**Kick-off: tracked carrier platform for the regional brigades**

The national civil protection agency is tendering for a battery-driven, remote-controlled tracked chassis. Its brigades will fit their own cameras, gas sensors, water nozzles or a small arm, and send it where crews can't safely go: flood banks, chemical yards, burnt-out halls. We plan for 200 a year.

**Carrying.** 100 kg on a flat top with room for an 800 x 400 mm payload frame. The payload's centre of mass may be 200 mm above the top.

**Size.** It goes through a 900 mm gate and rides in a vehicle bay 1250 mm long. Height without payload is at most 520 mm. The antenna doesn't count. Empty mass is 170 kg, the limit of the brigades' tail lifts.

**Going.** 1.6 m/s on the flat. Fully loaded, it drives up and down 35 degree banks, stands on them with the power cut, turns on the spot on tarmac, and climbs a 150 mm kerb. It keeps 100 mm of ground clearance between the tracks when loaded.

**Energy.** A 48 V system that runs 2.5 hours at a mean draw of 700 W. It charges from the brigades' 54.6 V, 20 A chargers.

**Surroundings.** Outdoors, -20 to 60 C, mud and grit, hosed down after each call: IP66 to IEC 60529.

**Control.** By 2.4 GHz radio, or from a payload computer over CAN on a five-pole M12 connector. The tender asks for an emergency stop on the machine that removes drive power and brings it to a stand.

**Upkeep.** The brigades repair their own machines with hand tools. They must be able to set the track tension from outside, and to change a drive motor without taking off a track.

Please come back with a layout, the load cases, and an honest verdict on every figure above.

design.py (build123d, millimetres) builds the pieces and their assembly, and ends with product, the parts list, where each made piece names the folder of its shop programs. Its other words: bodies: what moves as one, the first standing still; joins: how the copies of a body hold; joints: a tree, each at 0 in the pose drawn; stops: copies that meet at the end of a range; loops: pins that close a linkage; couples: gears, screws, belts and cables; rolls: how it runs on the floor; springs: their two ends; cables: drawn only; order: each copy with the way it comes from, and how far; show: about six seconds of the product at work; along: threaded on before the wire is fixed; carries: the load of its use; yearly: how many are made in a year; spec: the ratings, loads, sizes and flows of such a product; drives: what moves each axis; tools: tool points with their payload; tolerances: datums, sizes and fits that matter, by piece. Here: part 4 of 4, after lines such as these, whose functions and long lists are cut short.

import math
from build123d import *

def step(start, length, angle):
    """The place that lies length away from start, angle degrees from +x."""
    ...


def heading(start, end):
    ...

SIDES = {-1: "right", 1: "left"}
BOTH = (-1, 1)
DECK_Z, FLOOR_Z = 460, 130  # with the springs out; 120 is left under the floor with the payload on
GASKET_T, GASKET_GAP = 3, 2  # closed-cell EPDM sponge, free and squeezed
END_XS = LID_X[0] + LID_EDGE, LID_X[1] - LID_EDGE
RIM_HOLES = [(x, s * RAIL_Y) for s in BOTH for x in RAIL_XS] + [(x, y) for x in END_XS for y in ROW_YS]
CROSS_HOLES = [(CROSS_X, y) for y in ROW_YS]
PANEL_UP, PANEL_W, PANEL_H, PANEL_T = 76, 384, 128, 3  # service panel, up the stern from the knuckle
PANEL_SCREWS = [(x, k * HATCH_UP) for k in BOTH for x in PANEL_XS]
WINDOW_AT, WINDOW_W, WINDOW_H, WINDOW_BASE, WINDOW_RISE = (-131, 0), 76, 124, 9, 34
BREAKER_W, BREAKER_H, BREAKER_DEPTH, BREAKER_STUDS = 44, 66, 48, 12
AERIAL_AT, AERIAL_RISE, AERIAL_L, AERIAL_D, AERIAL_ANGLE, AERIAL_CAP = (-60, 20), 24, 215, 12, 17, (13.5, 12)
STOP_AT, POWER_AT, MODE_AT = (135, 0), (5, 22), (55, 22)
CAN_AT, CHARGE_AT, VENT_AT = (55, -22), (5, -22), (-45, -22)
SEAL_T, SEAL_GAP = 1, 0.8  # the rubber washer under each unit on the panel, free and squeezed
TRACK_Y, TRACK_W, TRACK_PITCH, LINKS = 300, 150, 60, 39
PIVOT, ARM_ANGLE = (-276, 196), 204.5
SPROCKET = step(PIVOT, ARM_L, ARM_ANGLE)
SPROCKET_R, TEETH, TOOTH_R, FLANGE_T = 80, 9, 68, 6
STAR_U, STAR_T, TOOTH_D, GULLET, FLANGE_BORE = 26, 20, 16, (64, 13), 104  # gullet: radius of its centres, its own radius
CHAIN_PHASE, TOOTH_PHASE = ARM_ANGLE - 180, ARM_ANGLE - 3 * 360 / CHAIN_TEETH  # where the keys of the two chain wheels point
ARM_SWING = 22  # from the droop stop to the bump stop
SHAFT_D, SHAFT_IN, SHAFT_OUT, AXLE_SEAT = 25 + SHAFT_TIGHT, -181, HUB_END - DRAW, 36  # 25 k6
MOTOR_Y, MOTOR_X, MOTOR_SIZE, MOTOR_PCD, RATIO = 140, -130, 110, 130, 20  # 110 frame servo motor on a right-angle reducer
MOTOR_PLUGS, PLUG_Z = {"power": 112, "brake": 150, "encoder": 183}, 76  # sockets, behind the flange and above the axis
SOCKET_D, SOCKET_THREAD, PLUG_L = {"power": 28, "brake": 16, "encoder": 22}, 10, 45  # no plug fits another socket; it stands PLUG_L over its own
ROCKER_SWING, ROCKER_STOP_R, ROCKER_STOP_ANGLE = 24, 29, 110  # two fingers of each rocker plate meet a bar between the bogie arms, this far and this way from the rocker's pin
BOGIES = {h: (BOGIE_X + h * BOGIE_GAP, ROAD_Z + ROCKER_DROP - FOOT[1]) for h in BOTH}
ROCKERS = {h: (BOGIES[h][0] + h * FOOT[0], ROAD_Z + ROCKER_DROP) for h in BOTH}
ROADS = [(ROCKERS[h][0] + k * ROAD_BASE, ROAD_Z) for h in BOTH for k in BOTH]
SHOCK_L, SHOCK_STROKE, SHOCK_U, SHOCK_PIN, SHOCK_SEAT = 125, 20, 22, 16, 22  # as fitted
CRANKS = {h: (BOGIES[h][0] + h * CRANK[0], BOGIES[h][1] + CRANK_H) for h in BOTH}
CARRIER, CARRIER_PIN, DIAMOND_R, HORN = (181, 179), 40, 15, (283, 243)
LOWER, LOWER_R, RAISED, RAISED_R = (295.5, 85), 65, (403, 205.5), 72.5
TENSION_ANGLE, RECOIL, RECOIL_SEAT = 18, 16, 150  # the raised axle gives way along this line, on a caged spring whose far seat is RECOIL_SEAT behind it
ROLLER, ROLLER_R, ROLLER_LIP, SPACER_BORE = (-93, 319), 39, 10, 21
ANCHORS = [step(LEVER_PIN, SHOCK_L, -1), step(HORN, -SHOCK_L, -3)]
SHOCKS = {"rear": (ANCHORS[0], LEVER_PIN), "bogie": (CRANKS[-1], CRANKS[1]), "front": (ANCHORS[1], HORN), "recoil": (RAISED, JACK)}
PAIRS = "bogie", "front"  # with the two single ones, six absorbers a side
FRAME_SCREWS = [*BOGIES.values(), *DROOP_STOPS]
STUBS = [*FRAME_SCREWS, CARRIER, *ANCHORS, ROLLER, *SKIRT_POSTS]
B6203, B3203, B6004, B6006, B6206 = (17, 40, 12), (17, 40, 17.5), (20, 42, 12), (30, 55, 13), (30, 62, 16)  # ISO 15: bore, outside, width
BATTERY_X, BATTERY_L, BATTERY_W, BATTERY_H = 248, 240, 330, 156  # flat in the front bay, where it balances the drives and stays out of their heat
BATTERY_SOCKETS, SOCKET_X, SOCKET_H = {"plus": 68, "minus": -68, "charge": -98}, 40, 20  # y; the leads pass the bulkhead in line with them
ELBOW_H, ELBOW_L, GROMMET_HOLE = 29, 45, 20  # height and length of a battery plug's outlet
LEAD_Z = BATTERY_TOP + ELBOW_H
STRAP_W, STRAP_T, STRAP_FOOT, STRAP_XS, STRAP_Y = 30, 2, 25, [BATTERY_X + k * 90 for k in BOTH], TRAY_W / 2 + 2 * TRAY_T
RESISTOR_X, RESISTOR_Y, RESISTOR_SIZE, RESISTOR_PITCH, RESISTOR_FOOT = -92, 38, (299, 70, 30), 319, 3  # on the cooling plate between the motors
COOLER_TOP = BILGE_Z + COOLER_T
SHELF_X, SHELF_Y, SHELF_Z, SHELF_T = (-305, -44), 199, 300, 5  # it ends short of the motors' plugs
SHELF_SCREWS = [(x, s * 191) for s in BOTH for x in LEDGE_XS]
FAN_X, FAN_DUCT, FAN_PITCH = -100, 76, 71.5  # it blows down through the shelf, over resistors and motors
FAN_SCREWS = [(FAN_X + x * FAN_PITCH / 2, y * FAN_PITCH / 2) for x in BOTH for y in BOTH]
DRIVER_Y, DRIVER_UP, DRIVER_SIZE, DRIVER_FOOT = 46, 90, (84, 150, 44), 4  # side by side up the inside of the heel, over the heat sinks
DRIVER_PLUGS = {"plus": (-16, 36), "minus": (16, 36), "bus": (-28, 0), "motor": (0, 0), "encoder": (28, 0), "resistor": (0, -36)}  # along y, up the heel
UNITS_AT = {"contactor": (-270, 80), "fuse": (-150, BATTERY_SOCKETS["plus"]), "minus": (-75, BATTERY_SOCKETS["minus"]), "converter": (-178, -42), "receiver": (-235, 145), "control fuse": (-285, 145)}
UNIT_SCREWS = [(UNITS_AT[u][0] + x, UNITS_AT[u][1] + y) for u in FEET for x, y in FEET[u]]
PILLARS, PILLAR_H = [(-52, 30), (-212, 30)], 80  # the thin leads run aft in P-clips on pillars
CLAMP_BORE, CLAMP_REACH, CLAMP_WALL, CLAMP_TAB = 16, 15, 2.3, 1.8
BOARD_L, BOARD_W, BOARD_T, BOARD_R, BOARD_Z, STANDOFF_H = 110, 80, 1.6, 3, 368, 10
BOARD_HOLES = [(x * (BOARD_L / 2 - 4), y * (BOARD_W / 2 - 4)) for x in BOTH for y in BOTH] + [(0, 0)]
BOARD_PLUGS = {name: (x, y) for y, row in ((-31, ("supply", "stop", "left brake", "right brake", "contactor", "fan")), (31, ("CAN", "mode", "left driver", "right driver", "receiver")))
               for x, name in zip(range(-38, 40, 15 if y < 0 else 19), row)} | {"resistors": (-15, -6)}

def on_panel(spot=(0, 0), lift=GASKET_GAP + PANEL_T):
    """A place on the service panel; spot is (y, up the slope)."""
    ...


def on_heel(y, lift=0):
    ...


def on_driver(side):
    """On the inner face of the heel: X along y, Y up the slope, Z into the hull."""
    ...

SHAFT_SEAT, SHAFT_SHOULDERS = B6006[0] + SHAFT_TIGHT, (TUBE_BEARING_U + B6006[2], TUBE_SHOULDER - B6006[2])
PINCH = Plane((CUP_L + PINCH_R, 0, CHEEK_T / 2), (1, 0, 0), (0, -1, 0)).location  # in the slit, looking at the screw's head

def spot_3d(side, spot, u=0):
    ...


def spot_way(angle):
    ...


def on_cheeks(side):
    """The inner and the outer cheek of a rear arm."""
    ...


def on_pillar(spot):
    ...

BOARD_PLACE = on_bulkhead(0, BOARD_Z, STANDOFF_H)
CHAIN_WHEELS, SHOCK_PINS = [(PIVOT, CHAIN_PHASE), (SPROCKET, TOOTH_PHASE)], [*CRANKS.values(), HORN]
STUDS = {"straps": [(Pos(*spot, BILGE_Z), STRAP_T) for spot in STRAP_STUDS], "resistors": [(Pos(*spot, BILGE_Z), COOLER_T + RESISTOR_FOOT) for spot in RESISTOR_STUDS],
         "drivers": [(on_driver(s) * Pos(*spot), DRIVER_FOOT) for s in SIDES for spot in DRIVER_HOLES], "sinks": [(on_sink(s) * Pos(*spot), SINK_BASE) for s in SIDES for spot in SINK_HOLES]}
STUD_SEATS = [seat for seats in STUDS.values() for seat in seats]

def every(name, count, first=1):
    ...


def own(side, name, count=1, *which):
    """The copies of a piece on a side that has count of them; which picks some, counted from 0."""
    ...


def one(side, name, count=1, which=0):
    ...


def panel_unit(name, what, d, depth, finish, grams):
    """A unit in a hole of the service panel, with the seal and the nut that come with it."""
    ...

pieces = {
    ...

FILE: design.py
    **panel_unit("Pressure vent", "membrane vent M12 IP67", 12, 10, "black plastic", 3),
    **panel_unit("Antenna", "whip antenna 2.4 GHz with sealed bulkhead foot", 16, 16, "#b4b6b8 plastic", 45),
}

bodies, joins, joints, stops, loops, couples, springs, drives = {"hull": []}, [], [], [], [], [], [], []
HANDS, WHEEL_SET = {-1: "rear", 1: "front"}, ("Chain wheel key", "Chain wheel", "End washer", "Chain wheel screw, thread lock")
CUPS, PIN_NUT = ("Floating cup", "Bearing cup"), ("Shock pin washer", "Shock pin nut")


def hinge(name, on, side, spot, copies, **words):
    """A body of the running gear with its hinge; a positive turn rolls the robot forward."""
    body = f"{SIDES[side]} {name}"
    bodies[body] = copies
    joints.append({"name": body, "type": "hinge", "on": f"{SIDES[side]} {on}" if on else "hull", "moves": body, "at": spot_3d(side, spot), "axis": [0, 1, 0], **words})
    return body


def pressed(first, second, how="press"):
    joins.extend([a, b, how] for a, b in zip(first, second))


def swing(pivot, pin, anchor):
    """How far an arm turns until its shock absorbers meet their bump stops."""
    crank, base = math.dist(pivot, pin), math.dist(pivot, anchor)
    free, shut = (math.acos((crank ** 2 + base ** 2 - length ** 2) / (2 * crank * base)) for length in (SHOCK_L, SHOCK_L - SHOCK_STROKE))
    return math.floor(10 * math.degrees(free - shut)) / 10


def shock_pin_set(side, k):
    return [one(side, "Shock pin", 3, k), *[c for name in PIN_NUT for c in own(side, name, 6, 2 * k, 2 * k + 1)]]


def parts_of(side, unit, count=1, which=0):
    """The body, the rod and the spring of an absorber."""
    return [one(side, f"{unit} absorber {part}", count, which) for part in ("body", "rod", "spring")]


for side_plate_copy in every("Hull side", 2):
    joins += [[side_plate_copy, other, "weld"] for other in ("Hull belly-1", "Bulkhead-1")]  # TIG, all round
joins += [["Hull belly-1", other, "weld"] for other in (*every("Rim end", 2), *every("Eye boss", 2), *every("Hatch bar", 2), *every("Pivot doubler", 2), "Battery tray-1", "Bulkhead-1")]
joins += [[stud_copy, "Hull belly-1", "weld"] for stud_copy in every("Weld stud", len(STUD_SEATS))]  # by discharge, so the floor stays whole
joins += [[rail, other, "weld"] for rail in every("Rim rail", 2) for other in (*every("Rim end", 2), "Cross bar-1")]  # ground flush on top
joins += [[f"Hull side-{k}", f"{name}-{k}", "weld"] for k in (1, 2) for name in ("Rim rail", "Shelf ledge", "Pivot doubler")]
joins += [[f"Pivot doubler-{k}", f"Shelf ledge-{k}", "weld"] for k in (1, 2)]
joins.append(["Battery pad-1", "Battery tray-1", "glue"])

for s, word in SIDES.items():
    shaft = hinge("track", None, s, PIVOT, [*own(s, "Drive shaft"), *own(s, "Shaft bearing inner ring", 2), *own(s, "Reducer key"), *own(s, "Reducer output"),
                                            *[one(s, name, 2) for name in WHEEL_SET]])
    bodies[f"{word} rotor"] = own(s, "Servo motor rotor") + own(s, "Reducer input")
    joints.append({"name": f"{word} rotor", "type": "hinge", "on": "hull", "moves": f"{word} rotor", "at": [MOTOR_X, s * MOTOR_Y, PIVOT[1]], "axis": [1, 0, 0]})
    couples.append({"follows": f"{word} rotor", "drive": shaft, "ratio": s * RATIO, "between": [one(s, "Reducer input"), one(s, "Reducer output")], "unit": True})
    # 82 N m up to 900 degrees a second; the top speed, 1.6 m/s, is the motor's 3600 rpm at less torque
    drives.append({"joint": shaft, "by": [one(s, "Servo motor stator"), one(s, "Servo motor rotor")], "rated": 82, "peak": 200, "speed": 1080, "brake": True})
    pressed(own(s, "Shaft bearing inner ring", 2), own(s, "Drive shaft") * 2)
    pressed(own(s, "Shaft seal"), own(s, "Pivot tube"))
    pressed(own(s, "Tube circlip") + own(s, "Arm circlip") + own(s, "Shaft circlip", 2), own(s, "Pivot tube") * 2 + own(s, "Sprocket axle") * 2, "snap")
    pressed(own(s, "Dowel"), own(s, "Carrier stub"))
    pressed(own(s, "Chain wheel", 2), own(s, "Drive shaft") + own(s, "Sprocket axle"))

    # The track's loop grows by 25 over the arm's range, for which the raised axle recoils by 14
    arm = hinge("rear arm", None, s, PIVOT, [c for name, n in (
        ("Inner cheek", 1), ("Outer cheek", 1), ("Floating cup", 1), ("Bearing cup", 1), ("Cup circlip", 1), ("Index screw, thread lock", 2), ("Pinch screw, thread lock", 2),
        ("Arm bush", 2), ("Arm post", 2), ("Shock lever", 2), ("Lever pin", 1), ("Lever pin screw, thread lock", 2),
        ("Post sleeve", 4), ("Arm screw, thread lock", 4), ("Guard post", 4), ("Case gasket", 1), ("Chain guard", 1), ("Guard rim", 1), ("Grease nipple", 1), ("Guard screw, thread lock", 4),
        ("Sprocket bearing outer ring", 2), ("Chain", 1)) for c in own(s, name, n)], range=[0, ARM_SWING])
    stops += [{"joint": arm, "at": angle, "between": [one(s, "Inner cheek"), one(s, "Side plate post", 2, k)]} for angle, k in ((0, 1), (ARM_SWING, 0))]
    sprocket = hinge("sprocket", "rear arm", s, SPROCKET, [c for name, n in (("Sprocket axle", 1), ("Sprocket key", 2), ("Track sprocket", 2), ("Sprocket flange", 2), ("Sprocket screw, thread lock", 2 * TEETH),
                                                                             ("Sprocket collar", 2), ("Sprocket bearing inner ring", 2), ("Shaft circlip", 2)) for c in own(s, name, n)]
                     + [one(s, name, 2, 1) for name in WHEEL_SET])
    couples.append({"follows": sprocket, "drive": shaft, "between": own(s, "Chain wheel", 2, 1, 0), "belt": one(s, "Chain")})
    both_cheeks = own(s, "Inner cheek") + own(s, "Outer cheek")
    pressed(own(s, "Arm bush", 2), both_cheeks)
    pressed(own(s, "Cup circlip"), own(s, "Bearing cup"), "snap")
    pressed([one(s, name) for name in CUPS], both_cheeks, "clamp")
    pressed(own(s, "Guard rim"), own(s, "Chain guard"), "weld")
    pressed(own(s, "Case gasket"), own(s, "Guard rim"), "glue")
    pressed(own(s, "Sprocket bearing inner ring", 2), own(s, "Sprocket axle") * 2)
    wheels = []

    for k, h in enumerate(BOTH):
        two, four, lift, other = (2 * k, 2 * k + 1), range(4 * k, 4 * k + 4), -h * swing(BOGIES[h], CRANKS[h], CRANKS[-h]), f"{word} {HANDS[-h]} bogie"
        # The two bogies share one stroke: each has its whole range while the other lies on its stop
        bogie = hinge(f"{HANDS[h]} bogie", None, s, BOGIES[h], own(s, "Bogie arm", 4, *two) + own(s, "Bogie bush", 4, *two) + own(s, "Rocker pin", 2, k) + own(s, "Rocker pin screw, thread lock", 8, *four)
                      + own(s, "Rocker stop", 2, k) + shock_pin_set(s, k), range=sorted([0, lift]), after={other: 0}, holds_by="load")
        stops.append({"joint": bogie, "at": 0, "between": [one(s, "Bogie arm", 4, 2 * k), one(s, "Bogie stop", 2, k)]})
        rocker = hinge(f"{HANDS[h]} rocker", f"{HANDS[h]} bogie", s, ROCKERS[h], [c for name in ("Rocker plate", "Rocker bush", "Road wheel bolt", "Road wheel nut") for c in own(s, name, 4, *two)]
                       + own(s, "Road bearing inner ring", 8, *four) + own(s, "Wheel sleeve", 8, *four), range=[-ROCKER_SWING, ROCKER_SWING], after={bogie: lift, other: 0}, holds_by="load")
        stops += [{"joint": rocker, "at": way * ROCKER_SWING, "between": [one(s, "Rocker plate", 4, 2 * k), one(s, "Rocker stop", 2, k)]} for way in BOTH]
        for n in two:
            rings = own(s, "Road bearing outer ring", 8, 2 * n, 2 * n + 1)
            wheels.append((hinge(f"road wheel {n + 1}", f"{HANDS[h]} rocker", s, ROADS[n], [one(s, "Road wheel", 4, n), *rings]), one(s, "Road wheel", 4, n)))
            pressed(rings, own(s, "Road wheel", 4, n, n))
    pressed(own(s, "Bogie bush", 4) + own(s, "Rocker bush", 4), own(s, "Bogie arm", 4) + own(s, "Rocker plate", 4))

    lower_set, raised_set = ([c for name in ("Front bearing inner ring", "Axle washer", "Axle nut") for c in own(s, name, 4, k, k + 1)] for k in (0, 2))
    case, rod, coil = parts_of(s, "Recoil")
    carrier = hinge("carrier", None, s, CARRIER, [c for name, n in (("Carrier plate", 2), ("Carrier bush", 2), ("Wheel axle", 1), ("Axle spacer", 2), ("Jack post", 1), ("Jack screw", 1), ("Jack nut", 1))
                                                  for c in own(s, name, n)] + lower_set + shock_pin_set(s, 2) + [rod], range=[-swing(CARRIER, HORN, ANCHORS[1]), 0])
    stops.append({"joint": carrier, "at": 0, "between": [one(s, "Carrier plate", 2), one(s, "Shock anchor")]})
    idler = f"{word} idler"
    bodies[idler] = own(s, "Raised axle") + own(s, "Axle slider", 2) + own(s, "Slider cap", 2) + raised_set + [case, coil]
    joints.append({"name": idler, "type": "slide", "on": carrier, "moves": idler, "at": spot_3d(s, RAISED), "axis": list(spot_way(TENSION_ANGLE + 180)), "range": [0, RECOIL]})
    stops += [{"joint": idler, "at": travel, "between": [case, rod]} for travel in (0, RECOIL)]
    springs.append({"copy": coil, "from": [idler, spot_3d(s, step(RAISED, -SHOCK_SEAT, TENSION_ANGLE))], "to": [carrier, spot_3d(s, step(RAISED, -RECOIL_SEAT, TENSION_ANGLE))]})
    pressed(own(s, "Carrier bush", 2), own(s, "Carrier plate", 2))
    for k, place in enumerate(("inner", "outer")):
        for name, on, spot, rings, clips, count, n in (("Lower wheel", "carrier", LOWER, "Front", "Wheel", 4, k), ("Raised wheel", "idler", RAISED, "Front", "Wheel", 4, 2 + k),
                                                       ("Top roller", None, ROLLER, "Roller", "Roller", 2, k)):
            wheel, race = one(s, name, 2, k), one(s, f"{rings} bearing outer ring", count, n)
            wheels.append((hinge(f"{place} {name.lower()}", on, s, spot, [wheel, race, one(s, f"{clips} circlip", count, n)]), wheel))
            pressed([race], [wheel])
            pressed([one(s, f"{clips} circlip", count, n)], [wheel], "snap")
    couples += [{"follows": body, "drive": sprocket, "between": [wheel, one(s, "Track sprocket", 2, int("inner" not in body))], "belt": one(s, "Track")} for body, wheel in wheels]

    for unit, on, to in ("rear", None, "rear arm"), ("bogie", "rear bogie", "front bogie"), ("front", None, "carrier"):
        start, end = SHOCKS[unit]
        along = step((0, 0), -1, heading(start, end))
        units = [(f"{place} {unit}", BOTH[k] * SHOCK_U, parts_of(s, "Shock", 4, 2 * PAIRS.index(unit) + k)) for k, place in enumerate(("inner", "outer"))] if unit in PAIRS else [(unit, 0, parts_of(s, "Rear"))]
        for label, u, (case, rod, coil) in units:
            body = hinge(f"{label} shock", on, s, start, [case, coil], range=[-25, 25])  # it only follows its arm, by a few degrees
            bodies[f"{body} rod"] = [rod]
            joints.append({"name": f"{body} rod", "type": "slide", "on": body, "moves": f"{body} rod", "at": spot_3d(s, end, u), "axis": [along[0], 0, along[1]], "range": [0, SHOCK_STROKE]})
            loops.append({"between": [f"{body} rod", f"{word} {to}"], "at": spot_3d(s, end, u), "axis": [0, 1, 0]})
            springs.append({"copy": coil, "from": [body, spot_3d(s, step(start, SHOCK_SEAT, heading(start, end)), u)], "to": [f"{body} rod", spot_3d(s, step(end, SHOCK_SEAT, heading(end, start)), u)]})

PANEL_OUT, PANEL_IN = (list(way * Plane(on_panel()).z_dir) for way in (1, -1))
bodies["fan"], bodies["stop button"] = ["Fan rotor-1"], ["Emergency stop head-1"]
joints += [{"name": "fan", "type": "hinge", "on": "hull", "moves": "fan", "at": [FAN_X, 0, SHELF_Z], "axis": [0, 0, 1]},
           {"name": "stop button", "type": "slide", "on": "hull", "moves": "stop button", "at": list(on_panel(STOP_AT).position), "axis": PANEL_OUT, "range": [-5, 0],
            "holds_by": ["Emergency stop head-1", "Emergency stop-1"]}]


# Order of assembly

def put(copies, way, travel):
    return {"put": [copies] if isinstance(copies, str) else copies, "from": list(way), "travel": travel}


def group(name, steps, way, travel):
    """Built aside, then put in as one."""
    return [{"group": name, "steps": steps}, put(f"@{name}", way, travel)]


def at_studs(name, what):
    """The copies of a stud, its washer or its nut that hold the straps, the resistors, the drivers or the sinks."""
    return [copy for copy, held in zip(every(name, len(STUD_SEATS)), [held for held, seats in STUDS.items() for _ in seats]) if held == what]


STUD_NUT = "Stud washer", "Stud nut"
HEEL_OUT, HEEL_IN = (list(way * Plane(on_heel(0)).z_dir) for way in (1, -1))


def hull_steps():
    above = 0, 0, 1
    return [{"put": ["Hull belly-1"]}, put(["Battery tray-1", *at_studs("Weld stud", "straps"), *at_studs("Weld stud", "resistors")], above, 340),
            put(at_studs("Weld stud", "drivers"), HEEL_IN, 20), put(at_studs("Weld stud", "sinks"), HEEL_OUT, 20),
            *[put(c, HEEL_OUT, 30) for c in every("Eye boss", 2)], put(every("Hatch bar", 2), PANEL_IN, 20),
            *[move for s in SIDES for move in group(f"{SIDES[s]} wall", [{"put": own(s, "Hull side")}, *[put(own(s, name), (0, -s, 0), 30) for name in ("Pivot doubler", "Shelf ledge")]], (0, s, 0), 40)],
            put("Bulkhead-1", above, 330), put(every("Rim rail", 2), above, 20), put([*every("Rim end", 2), "Cross bar-1"], above, 30), put(every("Towing eye", 2), HEEL_OUT, 20),
            put(every("Heat sink", 2), HEEL_OUT, 20), *[put(at_studs(name, "sinks"), HEEL_OUT, 20) for name in STUD_NUT]]


def frame_steps(s):
    out = 0, s, 0
    return [put(own(s, "Inner frame plate"), out, 20),
            *group(f"{SIDES[s]} carrier stub", [{"put": own(s, "Carrier stub")}, put(own(s, "Dowel"), (0, -s, 0), 12)], out, 15),
            put([c for name, n in (("Bogie stub", 2), ("Bogie stop", 2), ("Rear anchor", 1), ("Shock anchor", 1), ("Roller axle", 1), ("Side plate post", 2)) for c in own(s, name, n)], out, 15),
            *[{"put": own(s, name, len(STUBS)), "path": [[0, -65 * s, 0], [0, 0, 340]]} for name in ("Bonded seal", "Hull screw, thread lock")]]


def gear_steps(s):
    """Drive and running gear of one side. Nearly all of it goes on across the robot.

    Reducer and motor go in singly through the lid's opening. They come out the same way, with the running gear and its seals left in place, and then every hull screw lies open.
    """
    word, out, inward = SIDES[s], (0, s, 0), (0, -s, 0)
    ways = inward, out

    def bearing(name, count, *which):
        return own(s, f"{name} bearing inner ring", count, *which) + own(s, f"{name} bearing outer ring", count, *which)

    def bushed(name, bush, count, n, flange_in=False):
        return group(f"{word} {name.lower()} {n + 1}", [{"put": own(s, name, count, n)}, put(own(s, bush, count, n), ways[(n + flange_in) % 2], 15)], ways[n % 2], 70)

    def wheel(name, k, rings, clips, count, n, way, travel):
        return group(f"{word} {name.lower()} {k + 1}", [{"put": own(s, name, 2, k)}, put(bearing(rings, count, n), ways[k], 30), put(own(s, f"{clips} circlip", count, n), ways[k], 15)], way, travel)

    def front_wheels(k):
        return [*wheel("Lower wheel", k, "Front", "Wheel", 4, k, ways[k], 45), *wheel("Raised wheel", k, "Front", "Wheel", 4, 2 + k, ways[k], 45),
                put(own(s, "Axle washer", 4, k, 2 + k), ways[k], 25), put(own(s, "Axle nut", 4, k, 2 + k), ways[k], 25)]

    shaft = [{"put": own(s, "Drive shaft")}, put(bearing("Shaft", 2, 0), inward, 120), put(bearing("Shaft", 2, 1), out, 60), put(own(s, "Reducer key"), spot_way(CHAIN_PHASE), 10)]
    tube = [{"put": own(s, "Pivot tube")}, *group(f"{word} shaft", shaft, inward, 210), put(own(s, "Tube circlip"), inward, 110), put(own(s, "Shaft seal"), out, 40), put(own(s, "O-ring"), inward, 110)]
    drive = [*group(f"{word} pivot", tube, out, 110), put(own(s, "Tube screw seal", 6), out, 10), put(own(s, "Pivot tube screw, thread lock", 6), out, 40),
             {"put": [*own(s, "Reducer case"), *own(s, "Reducer output"), *own(s, "Reducer input")], "path": [[0, -83 * s, 0], [0, 0, 20], [15, 0, 0], [0, 0, 320]]},
             {"put": own(s, "Reducer screw, thread lock", 4), "path": [[0, -135 * s, 0], [15, 0, 0], [0, 0, 340]]},
             {"put": own(s, "Servo motor stator") + own(s, "Servo motor rotor"), "path": [[42, 0, 0], [0, -15 * s, 0], [0, 0, 80], [-30, 0, 0], [0, 0, 250]]},
             {"put": own(s, "Motor screw, thread lock", 4), "path": [[218, 0, 0], [0, 0, 140], [-30, 0, 0], [0, 0, 190]]}]

    sprockets = [{"put": own(s, "Sprocket axle")}, put(own(s, "Sprocket key", 2), spot_way(TOOTH_PHASE), 12)]
    for k, way in enumerate(ways):
        sprockets += [put(own(s, "Track sprocket", 2, k), way, 70), put(own(s, "Sprocket flange", 2, k) + own(s, "Sprocket collar", 2, k), way, 50),
                      put(own(s, "Sprocket screw, thread lock", 2 * TEETH, *range(k * TEETH, (k + 1) * TEETH)), way, 20)]
    arm = [{"put": own(s, "Arm post", 2, 0)}, put(own(s, "Arm post", 2, 1), out, 20), put(own(s, "Lever pin"), out, 20), put(parts_of(s, "Rear"), out, 40), *group(f"{word} sprockets", sprockets, out, 170)]
    for k, (way, cheek) in enumerate(zip(ways, ("Inner cheek", "Outer cheek"))):
        cup = group(f"{word} cup {k + 1}", [{"put": own(s, CUPS[k])}, put(bearing("Sprocket", 2, k), way, 25), *[put(own(s, "Cup circlip"), way, 15)] * k], way, 25)
        pinch = put(own(s, "Pinch screw, thread lock", 2, k), Plane(on_cheeks(s)[k] * PINCH).z_dir, 60)
        arm += [put(own(s, "Shock lever", 2, k), way, 90), put(own(s, "Lever pin screw, thread lock", 2, k), way, 20), put(own(s, "Post sleeve", 4, 2 * k, 2 * k + 1), way, 55),
                *group(f"{word} cheek {k + 1}", [{"put": own(s, cheek)}, put(own(s, "Arm bush", 2, k), way, 20), *cup, put(own(s, "Index screw, thread lock", 2, k), way, 15), pinch], way, 50),
                put(own(s, "Arm screw, thread lock", 4, 2 * k, 2 * k + 1), way, 25), put(own(s, "Shaft circlip", 2, k), way, 25)]

    bogies = []
    for n in (0, 1):
        rocker = [{"put": own(s, "Rocker pin", 2, n)}]
        for w in (2 * n, 2 * n + 1):
            rocker += group(f"{word} road wheel {w + 1}", [{"put": own(s, "Road wheel", 4, w)}, *[move for k, way in enumerate(ways) for move in (
                put(bearing("Road", 8, 2 * w + k), way, 20), put(own(s, "Wheel sleeve", 8, 2 * w + k), way, 25))]], (0, 0, -1), 40)
        rocker += [*bushed("Rocker plate", "Rocker bush", 4, 2 * n, True), *bushed("Rocker plate", "Rocker bush", 4, 2 * n + 1, True),
                   put(own(s, "Road wheel bolt", 4, 2 * n, 2 * n + 1), inward, 80), put(own(s, "Road wheel nut", 4, 2 * n, 2 * n + 1), out, 20)]
        bogies += group(f"{word} rocker {n + 1}", rocker, (0, 0, -1), 40)
    bogies.append(put(own(s, "Shock pin", 3, 0, 1) + own(s, "Rocker stop", 2), (0, 0, 1), 30))
    for k, way in enumerate(ways):
        bogies += [put(parts_of(s, "Shock", 4, k), way, 60), *bushed("Bogie arm", "Bogie bush", 4, k), *bushed("Bogie arm", "Bogie bush", 4, 2 + k),
                   put(own(s, "Rocker pin screw, thread lock", 8, 2 * k, 2 * k + 1, 4 + 2 * k, 5 + 2 * k), way, 25), *[put(own(s, name, 6, k, 2 + k), way, 25) for name in PIN_NUT]]

    jack = [{"put": own(s, "Jack screw")}, put(own(s, "Jack nut"), spot_way(TENSION_ANGLE), 80), put(own(s, "Jack post"), spot_way(TENSION_ANGLE), 80)]
    carrier = [{"put": own(s, "Raised axle")}, put(parts_of(s, "Recoil"), out, 110), *group(f"{word} jack", jack, spot_way(TENSION_ANGLE + 180), 25),
               put(own(s, "Wheel axle") + own(s, "Shock pin", 3, 2), out, 20)]
    for k, way in enumerate(ways):
        carrier += [put(parts_of(s, "Shock", 4, 2 + k), way, 60), put(own(s, "Axle slider", 2, k), way, 80), *bushed("Carrier plate", "Carrier bush", 2, k),
                    *[put(own(s, name, 6, 4 + k), way, 25) for name in PIN_NUT], put(own(s, "Axle spacer", 2, k) + own(s, "Slider cap", 2, k), way, 50)]
    carrier += front_wheels(0)
    case = [{"put": own(s, "Chain guard")}, put(own(s, "Guard rim"), inward, 10), put(own(s, "Grease nipple"), spot_way(ARM_ANGLE - 90), 10), put(own(s, "Case gasket"), inward, 10)]

    return [*drive, *wheel("Top roller", 0, "Roller", "Roller", 2, 0, out, 170), put(own(s, "Roller spacer"), out, 150),
            *group(f"{word} rear arm", arm, out, 180), put(own(s, "Arm circlip"), out, 35), *group(f"{word} bogies", bogies, out, 160), *group(f"{word} carrier", carrier, out, 180),
            put(own(s, "Rear anchor spacer") + own(s, "Anchor spacer"), out, 55), put(own(s, "Outer frame plate"), out, 60), put(own(s, "Anchor washer", 2), out, 20),
            put(own(s, "Frame screw, thread lock", len(FRAME_SCREWS)) + own(s, "Anchor nut", 2), out, 30),
            {"put": own(s, "Track"), "in_place": "wound"},  # endless: it is hooked on the sprockets and slipped on from the side, with the jack screw slack and the outer wheels still off
            *front_wheels(1), *wheel("Top roller", 1, "Roller", "Roller", 2, 1, out, 45), put(own(s, "Roller washer"), out, 25), put(own(s, "Roller nut"), out, 25),
            *[{"put": own(s, WHEEL_SET[0], 2, k), "path": [[4 * v for v in spot_way(turn)], [0, 30 * s, 0]]} for k, (_, turn) in enumerate(CHAIN_WHEELS)], *[put(own(s, name, 2), out, 30) for name in WHEEL_SET[1:]],
            {"put": own(s, "Chain"), "in_place": "wound"},  # closed by its connecting link, which is drawn like the others
            put(own(s, "Guard post", 4) + own(s, "Side plate spacer"), out, 40), put(own(s, "Side plate"), out, 45), *group(f"{word} chain case", case, out, 35),
            put(own(s, "Guard screw, thread lock", 4) + own(s, "Side plate bolt, thread lock", 2) + own(s, "Side plate screw, thread lock", 4), out, 55)]


def electric_steps():
    """The service panel is fitted from outside and wired from above while the hull is open, and the battery is plugged in last."""
    above, aft, off_heel = (0, 0, 1), (-1, 0, 0), [[50 * v for v in HEEL_IN], [45, 0, 0], [0, 0, 320]]
    units = "Emergency stop", "Power button", "Mode button", "CAN socket", "Charging socket", "Pressure vent", "Antenna"
    shelf = [{"put": ["Equipment shelf-1"]}, put(["Fan frame-1", "Fan rotor-1"], above, 20),
             put(["Contactor-1", "Main fuse-1", "Minus terminal post-1", "DC converter-1", "Radio receiver-1", "Control fuse-1"], above, 20),
             put(every("Unit screw, thread lock", len(UNIT_SCREWS)) + every("Fan screw, thread lock", len(FAN_SCREWS)) + every("Pillar", len(PILLARS)), above, 35),
             put(every("Cable clip", len(PILLARS)), above, 10), put(every("Clip screw, thread lock", len(PILLARS)), above, 15)]
    nuts = every("Lid nut", len(RIM_HOLES))
    stern_nuts = [nut_copy for nut_copy, (x, y) in zip(nuts, RIM_HOLES) if x == END_XS[0]]
    panel = [{"put": ["Service panel-1"]}, put("Window gasket-1", PANEL_OUT, 10), put(["Breaker window frame-1", "Breaker window cover-1", "Circuit breaker-1"], PANEL_OUT, 65),
             put(every("Window screw, locking patch", 4), PANEL_IN, 15),
             put([f"{unit} seal-1" for unit in units], PANEL_OUT, 10), put([f"{unit}-1" for unit in units] + ["Emergency stop head-1"], PANEL_OUT, 55), put([f"{unit} nut-1" for unit in units], PANEL_IN, 50)]
    return [{"put": every("Servo driver", 2), "path": off_heel}, *[{"put": at_studs(name, "drivers"), "path": off_heel} for name in STUD_NUT],
            put(every("Braking resistor", 2), above, 340), *[put(at_studs(name, "resistors"), above, 20) for name in STUD_NUT],
            *group("shelf", shelf, above, 180), put(every("Shelf screw, thread lock", len(SHELF_SCREWS)), above, 15), put(every("Power plug", 2) + every("Brake plug", 2) + every("Signal plug", 2), above, 20),
            *[{"put": copies, "path": [[-40, 0, 0], [0, 0, 150]]} for copies in (every("Grommet", len(BATTERY_SOCKETS)), every("Standoff", len(BOARD_HOLES)), ["Control board-1"],
                                                                                 every("Board screw, thread lock", len(BOARD_HOLES)))],
            put("Panel gasket-1", PANEL_OUT, 10), put(every("Panel limiter", len(PANEL_SCREWS)), PANEL_OUT, 10), *group("panel", panel, PANEL_OUT, 70), put(every("Panel screw, thread lock", len(PANEL_SCREWS)), PANEL_OUT, 15),
            put("Battery pad-1", above, 340), put("Battery-1", above, 340), put(every("Battery strap", len(STRAP_XS)), above, 340),
            *[put(at_studs(name, "straps"), above, 20) for name in STUD_NUT], put(every("Battery plug", len(BATTERY_SOCKETS)), above, 25),
            put("Lid gasket-1", above, 10), put(every("Lid limiter", len(RIM_HOLES + CROSS_HOLES)), above, 10), put("Lid-1", above, 10), {"put": stern_nuts, "from": list(aft), "travel": 25},
            put(every("Lid screw", len(RIM_HOLES)) + every("Cross bar screw, thread lock", len(CROSS_HOLES)), above, 30), put([nut_copy for nut_copy in nuts if nut_copy not in stern_nuts], (0, 0, -1), 12)]


def lead(d, colour, *corners):
    """A cable inside the hull that runs straight from corner to corner, with bends of 3.5 diameters' radius."""
    spots = [Vector(c) for c in corners]
    ways = [(b - a).normalized() for a, b in zip(spots, spots[1:])]
    through = [(spots[0], ways[0])]
    for spot, before, after in zip(spots[1:], ways, ways[1:]):
        tangent = 3.5 * d * math.tan(math.radians(before.get_angle(after)) / 2)
        through += [(spot - before * tangent, before), (spot + after * tangent, after)]
    through.append((spots[-1], ways[-1]))
    return {"d": d, "finish": f"{colour} plastic", "through": [["hull", [round(v, 2) for v in spot], [round(v, 4) for v in way]] for spot, way in through]}


def rising(x, y, z, height):
    """From a terminal that looks up, to a height."""
    return [(x, y, z), (x, y, height)]


def from_unit(unit, x, y, z, height):
    return rising(UNITS_AT[unit][0] + x, UNITS_AT[unit][1] + y, SHELF_Z + z, height)


def from_driver(side, plug, x):
    """From a plug of a driver, square to the heel as far as x."""
    spot = (on_driver(side) * Pos(*DRIVER_PLUGS[plug], DRIVER_SIZE[2] + 10)).position
    return [spot, spot + Vector(HEEL_IN) * (x - spot.X) / HEEL_IN[0]]


def over_shelf(side, plug, height):
    """From a plug of a driver, up behind the shelf."""
    spot, corner = from_driver(side, plug, SHELF_X[0] - 12)
    return [spot, corner, (corner.X, corner.Y, height)]


def under_shelf(side, plug, start, x, y, height):
    """From a plug of a driver, forward between the drives from start on, and up at (x, y)."""
    spot, corner = from_driver(side, plug, start)
    return [spot, corner, (x, y, corner.Z), (x, y, height)]


def from_motor(side, plug, height):
    return rising(MOTOR_X + MOTOR_PLUGS[plug], side * MOTOR_Y, PIVOT[1] + PLUG_Z + PLUG_L, height)


def from_board(plug, x, shift=0):
    """From a plug of the control board, aft to x."""
    spot = (BOARD_PLACE * Pos(BOARD_PLUGS[plug][0] + shift, BOARD_PLUGS[plug][1], BOARD_T)).position
    return [spot, (x, spot.Y, spot.Z)]


def from_panel(spot, depth, run, y=0, up=0):
    """From the back of a unit in the service panel, inward."""
    return [on_panel((spot[0] + y, spot[1] + up), GASKET_GAP + PANEL_T + SEAL_GAP - d).position for d in (depth, depth + run)]


def hanging(spot, depth, run, aside, height, y=0):
    """From a unit in the service panel, down in a service loop behind the shelf, and up again aside of it."""
    back, top = from_panel(spot, depth, run, y)
    return [back, top, (top.X, top.Y, LOOP_Z), (top.X, top.Y + aside, LOOP_Z), (top.X, top.Y + aside, height)]


def from_battery(socket):
    return BATTERY_X + SOCKET_X - ELBOW_L, BATTERY_SOCKETS[socket], LEAD_Z


def from_resistor(side, end, y, run):
    """From the aft (-1) or the front end of a resistor, y off its middle."""
    x, z = RESISTOR_X + end * RESISTOR_SIZE[0] / 2, COOLER_TOP + RESISTOR_SIZE[2] / 2
    return [(x + end * d, side * (RESISTOR_Y + y), z) for d in (0, run)]


def in_lane(d, angle, start, end):
    """A straight through the P-clips, from one x to another; angle is the cable's place in the bundle."""
    aside, up = step((CLAMP_REACH, CLAMP_BORE / 2 + CLAMP_WALL), (CLAMP_BORE - d) / 2 - 0.1, angle)
    spot = (on_pillar(PILLARS[0]) * Pos(aside, 0, up)).position
    return [(x, spot.Y, spot.Z) for x in (start, end)]


LOW_ROW, POWER_LANE, MINUS_LANE, BUS_LANE, LOOP_Z = BOARD_Z + BOARD_PLUGS["supply"][1], 430, 416, 442, 287
BREAKER_IN, BREAKER_OUT = (from_panel(WINDOW_AT, BREAKER_DEPTH + 10 + SEAL_GAP, 0, k * BREAKER_STUDS, 20)[0] for k in BOTH)

# Rails
#   48 V, 74 A with both drives at their rating and 180 A with both at their peak: battery plus (120 A, 200 A for 30 s) > 200 A fuse > 200 A breaker > 200 A contactor > both servo drivers;
#   back through the minus post to battery minus. 35 mm2, and 16 mm2 to each driver.
#   24 V, 5 A: breaker > 5 A fuse > power button > converter > control board. 5 V and 3.3 V are made on the board.
#   Charging, 54.6 V 20 A: charging socket > the battery's fused charging port.
# Loads
#   Motors, 37 A rated and 90 A peak: each on its own 50 A / 100 A driver, by a 4 x 6 mm2 cable.
#   Braking resistors, 3 ohm 800 W: each on its driver's chopper, which starts at 56 V and can pass 1040 W. Each gets 700 W when a full or frozen battery refuses the 1.4 kW of a laden run down
#   30 degrees. With cooling plate and floor they store 5 kJ a degree: from 40 to 100 C is 170 m of height at full speed.
#   Their thermistors, each in series with its cut-out: board plug "resistors". From 100 C the controller slows the descent to what the belly sheds; on an open loop it stops, and then applies the brakes.
#   Encoders, 5 V: each on its driver's encoder plug, by a screened cable.
#   Brakes, 24 V 0.5 A, spring applied: board outputs "right brake" and "left brake".
#   Contactor coil, 24 V 0.17 A: board output "contactor". Fan, 24 V 0.13 A: board output "fan".
#   Emergency stop, two channels on the board's "stop" plug, both watched by the controller: one contact lies in the 24 V feed of the coil and of both brakes, so it drops the contactor and
#   applies the brakes; the other lies in the feed of both drivers' safe-torque-off inputs.
#   Drivers' commands and safe torque off: from the board's "right driver" and "left driver" plugs, by CAN. The user's computer: a second CAN line, on the M12 socket.
#   Receiver, 5 V, S.BUS: board plug "receiver"; a coaxial lead to the antenna. Mode button: board plug "mode".
#   Only leads that may change places share a kind of plug: the two brakes, which work together, and the two drivers, which have their own addresses.
# Heat
#   Of the mean 700 W, 220 W stay in the drive bay: 40 in the drivers, which pass it through the heel to the heat sinks, and the rest in motors, reducers and brakes, from which the fan takes it
#   to the walls and the cooling plate. After 2.5 hours the drivers' bases are about 19 K and the air 20 K over the outside: 79 and 80 C at 60 C, and all that stands in the bay is rated for 85 C.
#   Both drives at their rating lose 980 W, which their mass takes for about 12 minutes; the drivers report their own and the motors' temperatures, and the controller then lowers the speed.
# Every lead to the service panel has slack enough to draw the panel out by 70. Each cable is drawn as one strand with all its cores, and without its lugs or its plug on board and driver
cables = [
    lead(11, "red", from_battery("plus"), from_unit("fuse", 32, 0, LEAD_Z - SHELF_Z, 0)[0]),
    lead(11, "red", from_unit("fuse", -32, 0, 27, 0)[0], (-228, 68, 327), (-228, BREAKER_IN.Y, 335), BREAKER_IN),
    lead(11, "red", BREAKER_OUT, (-250, BREAKER_OUT.Y, 362), (-250, -25, 362), (-283, 25, 362), from_unit("contactor", -13, -6, 62, 0)[0]),
    *[lead(9, "red", *from_unit("contactor", 13, 4.7 * s, 66, POWER_LANE), *over_shelf(s, "plus", POWER_LANE)[::-1]) for s in SIDES],
    lead(11, "black", from_battery("minus"), from_unit("minus", 14, 0, LEAD_Z - SHELF_Z, 0)[0]),
    *[lead(9, "black", *from_unit("minus", 4, 5 * s, 32, MINUS_LANE), *over_shelf(s, "minus", MINUS_LANE)[::-1]) for s in SIDES],
    lead(7, "black", *hanging(CHARGE_AT, 20, 32, -50, 385), (-295, -45, 385), *in_lane(7, 0, -240, -25), (20, -80, 365), (70, -98, LEAD_Z), from_battery("charge")),
    *[lead(12, "orange", *from_motor(s, "power", 415), *under_shelf(s, "motor", -300, MOTOR_X + MOTOR_PLUGS["power"], s * DRIVER_Y, 415)[::-1]) for s in SIDES],
    *[lead(6, "green", *from_motor(s, "encoder", 380), *under_shelf(s, "encoder", -250, 78, s * 84, 380)[::-1]) for s in SIDES],
    *[lead(6, "white", *from_resistor(s, -1, 18, 40), *from_driver(s, "resistor", -282)[::-1]) for s in SIDES],
    *[lead(3, "white", *from_resistor(s, 1, -18, 24), (81.5, 15 + 3 * s, 300), *from_board("resistors", 81.5, -3 * s)[::-1]) for s in SIDES],
    lead(5, "grey", *from_board("left brake", 55), (55, 90, LOW_ROW), *from_motor(1, "brake", LOW_ROW)[::-1]),
    lead(5, "grey", *from_board("right brake", 40), (40, -105, LOW_ROW), *from_motor(-1, "brake", LOW_ROW)[::-1]),
    lead(3, "red", *from_unit("contactor", -13, 0, 66, 380), *from_unit("control fuse", 0, -7, 26, 380)[::-1]),
    lead(3, "red", *from_unit("control fuse", 0, 7, 26, 372), (-308, 140, 372), (-308, 50, 376), *hanging(POWER_AT, 37, 16, 23, 376, 5)[::-1]),
    lead(3, "red", *hanging(POWER_AT, 37, 16, -23, 376, -5), *from_unit("converter", -24, 20, 38, 376)[::-1]),
    lead(3, "black", *from_unit("minus", -9, 0, 32, 356), (-150, -80, 356), *from_unit("converter", -24, -20, 38, 356)[::-1]),
    lead(3, "red", *from_board("supply", 74, -2), (55, 40, 356), (20, 40, 356), (-30, 5, 356), *from_unit("converter", 24, 20, 38, 356)[::-1]),
    lead(3, "black", *from_board("supply", 74, 2), (55, 36, 352), (24, 34, 352), (-30, -5, 352), *from_unit("converter", 24, -20, 38, 352)[::-1]),
    lead(4, "yellow", *from_board("stop", 72), (55, 23, 370), *in_lane(4, 225, -10, -235), *hanging(STOP_AT, 47, 20, -30, 392)[::-1]),
    lead(4, "grey", *from_board("contactor", 72), (55, -22, 368), *in_lane(4, 280, -15, -245), (-262, 40, 381), *from_unit("contactor", 0, -19, 66, 381)[::-1]),
    lead(3, "black", *from_board("fan", 70), (55, -37, 315), (FAN_X + 40, -20, 315)),
    lead(5, "violet", *from_board("CAN", 50), *in_lane(5, 165, -20, -245), *hanging(CAN_AT, 19, 28, 50, 385)[::-1]),
    lead(3, "grey", *from_board("mode", 50), *in_lane(3, 115, -20, -250), (-300, 78, 398), *hanging(MODE_AT, 37, 16, 23, 398)[::-1]),
    *[lead(5, "violet", *from_board(f"{word} driver", 70), (30, s * 20 - 10, BUS_LANE), *over_shelf(s, "bus", BUS_LANE)[::-1]) for s, word in SIDES.items()],
    lead(3, "grey", *from_board("receiver", 76), (50, -38, 392), *in_lane(3, 80, -20, -224), (-244, 14, 406), (-240, 60, 406), *from_unit("receiver", 0, -17, 22, 390)[::-1]),
    lead(3, "black", *from_unit("receiver", 0, 17, 22, 410), (-331, 165, 410), (-331, -60, 410), *hanging(AERIAL_AT, 16, 20, -25, 385)[::-1]),
]


def riding(turn, **lifts):
    pose = {"track": turn, "carrier": 0, "front bogie": 0, "rear bogie": 0, "rear arm": 0, "idler": 0, **{name.replace("_", " "): angle for name, angle in lifts.items()}}
    pose.update({f"{hand} rocker": -pose[f"{hand} bogie"] for hand in HANDS.values()})
    return {"roll": round(turn / 360 * TEETH * TRACK_PITCH), **{f"{word} {name}": value for word in SIDES.values() for name, value in pose.items()}}


product = {
    "name": "Tracked robot chassis platform",
    "yearly": 200,
    "pieces": pieces,
    "bodies": bodies,
    "joins": joins,
    "joints": joints,
    "stops": stops,
    "loops": loops,
    "couples": couples,
    "springs": springs,
    "drives": drives,
    "rolls": {"along": [1, 0, 0], "wheels": [[f"{word} road wheel {n + 1}", one(s, "Road wheel", 4, n)] for s, word in SIDES.items() for n in (0, 3)]},
    "tools": [{"on": "Lid-1", "at": [0, 0, DECK_Z], "payload_kg": 100}],
    "carries": [{"on": ["Lid-1"], "newtons": 1000}],
    "cables": cables,
    "tolerances": {"Track sprocket": {"features": [{"at": [0, 0, STAR_T / 2], "d": AXLE_SEAT, "size": "H7"}]},
                   "Sprocket axle": {"features": [{"at": [-AXLE_SEAT / 2, 0, k * (STAR_U + STAR_T / 2)], "size": "h7"} for k in BOTH]},
                   "Drive shaft": {"features": [{"at": [-SHAFT_SEAT / 2, 0, u + k * B6006[2] / 2], "size": "js5", "ra": 0.4} for u, k in zip(SHAFT_SHOULDERS, BOTH)]},
                   "Pivot tube": {"features": [{"at": [0, 0, 0], "d": B6006[1], "size": "H7", "ra": 1.6}]}},
    "order": [*hull_steps(), *frame_steps(-1), *frame_steps(1), put("Cooling plate-1", (0, 0, 1), 340), *gear_steps(-1), *gear_steps(1), *electric_steps()],
    "show": [{"move": riding(180), "seconds": 1, "steady": True}, {"move": riding(280, carrier=-4), "seconds": 0.6, "steady": True},
             {"move": riding(400, front_bogie=-10), "seconds": 0.7, "steady": True}, {"move": riding(540, rear_bogie=10), "seconds": 0.8, "steady": True},
             {"move": riding(660, rear_arm=4, idler=3.5), "seconds": 0.7, "steady": True}, {"move": riding(720), "seconds": 0.4, "steady": True},
             {"move": riding(0), "seconds": 2.4}],
    "spec": {"size": [1100, 800, 460], "grams": 170000, "volts": 48, "watts": 700, "ip": 66, "run_hours": 2.5, "celsius": [-20, 60], "use": "vehicle, outdoor"},
}
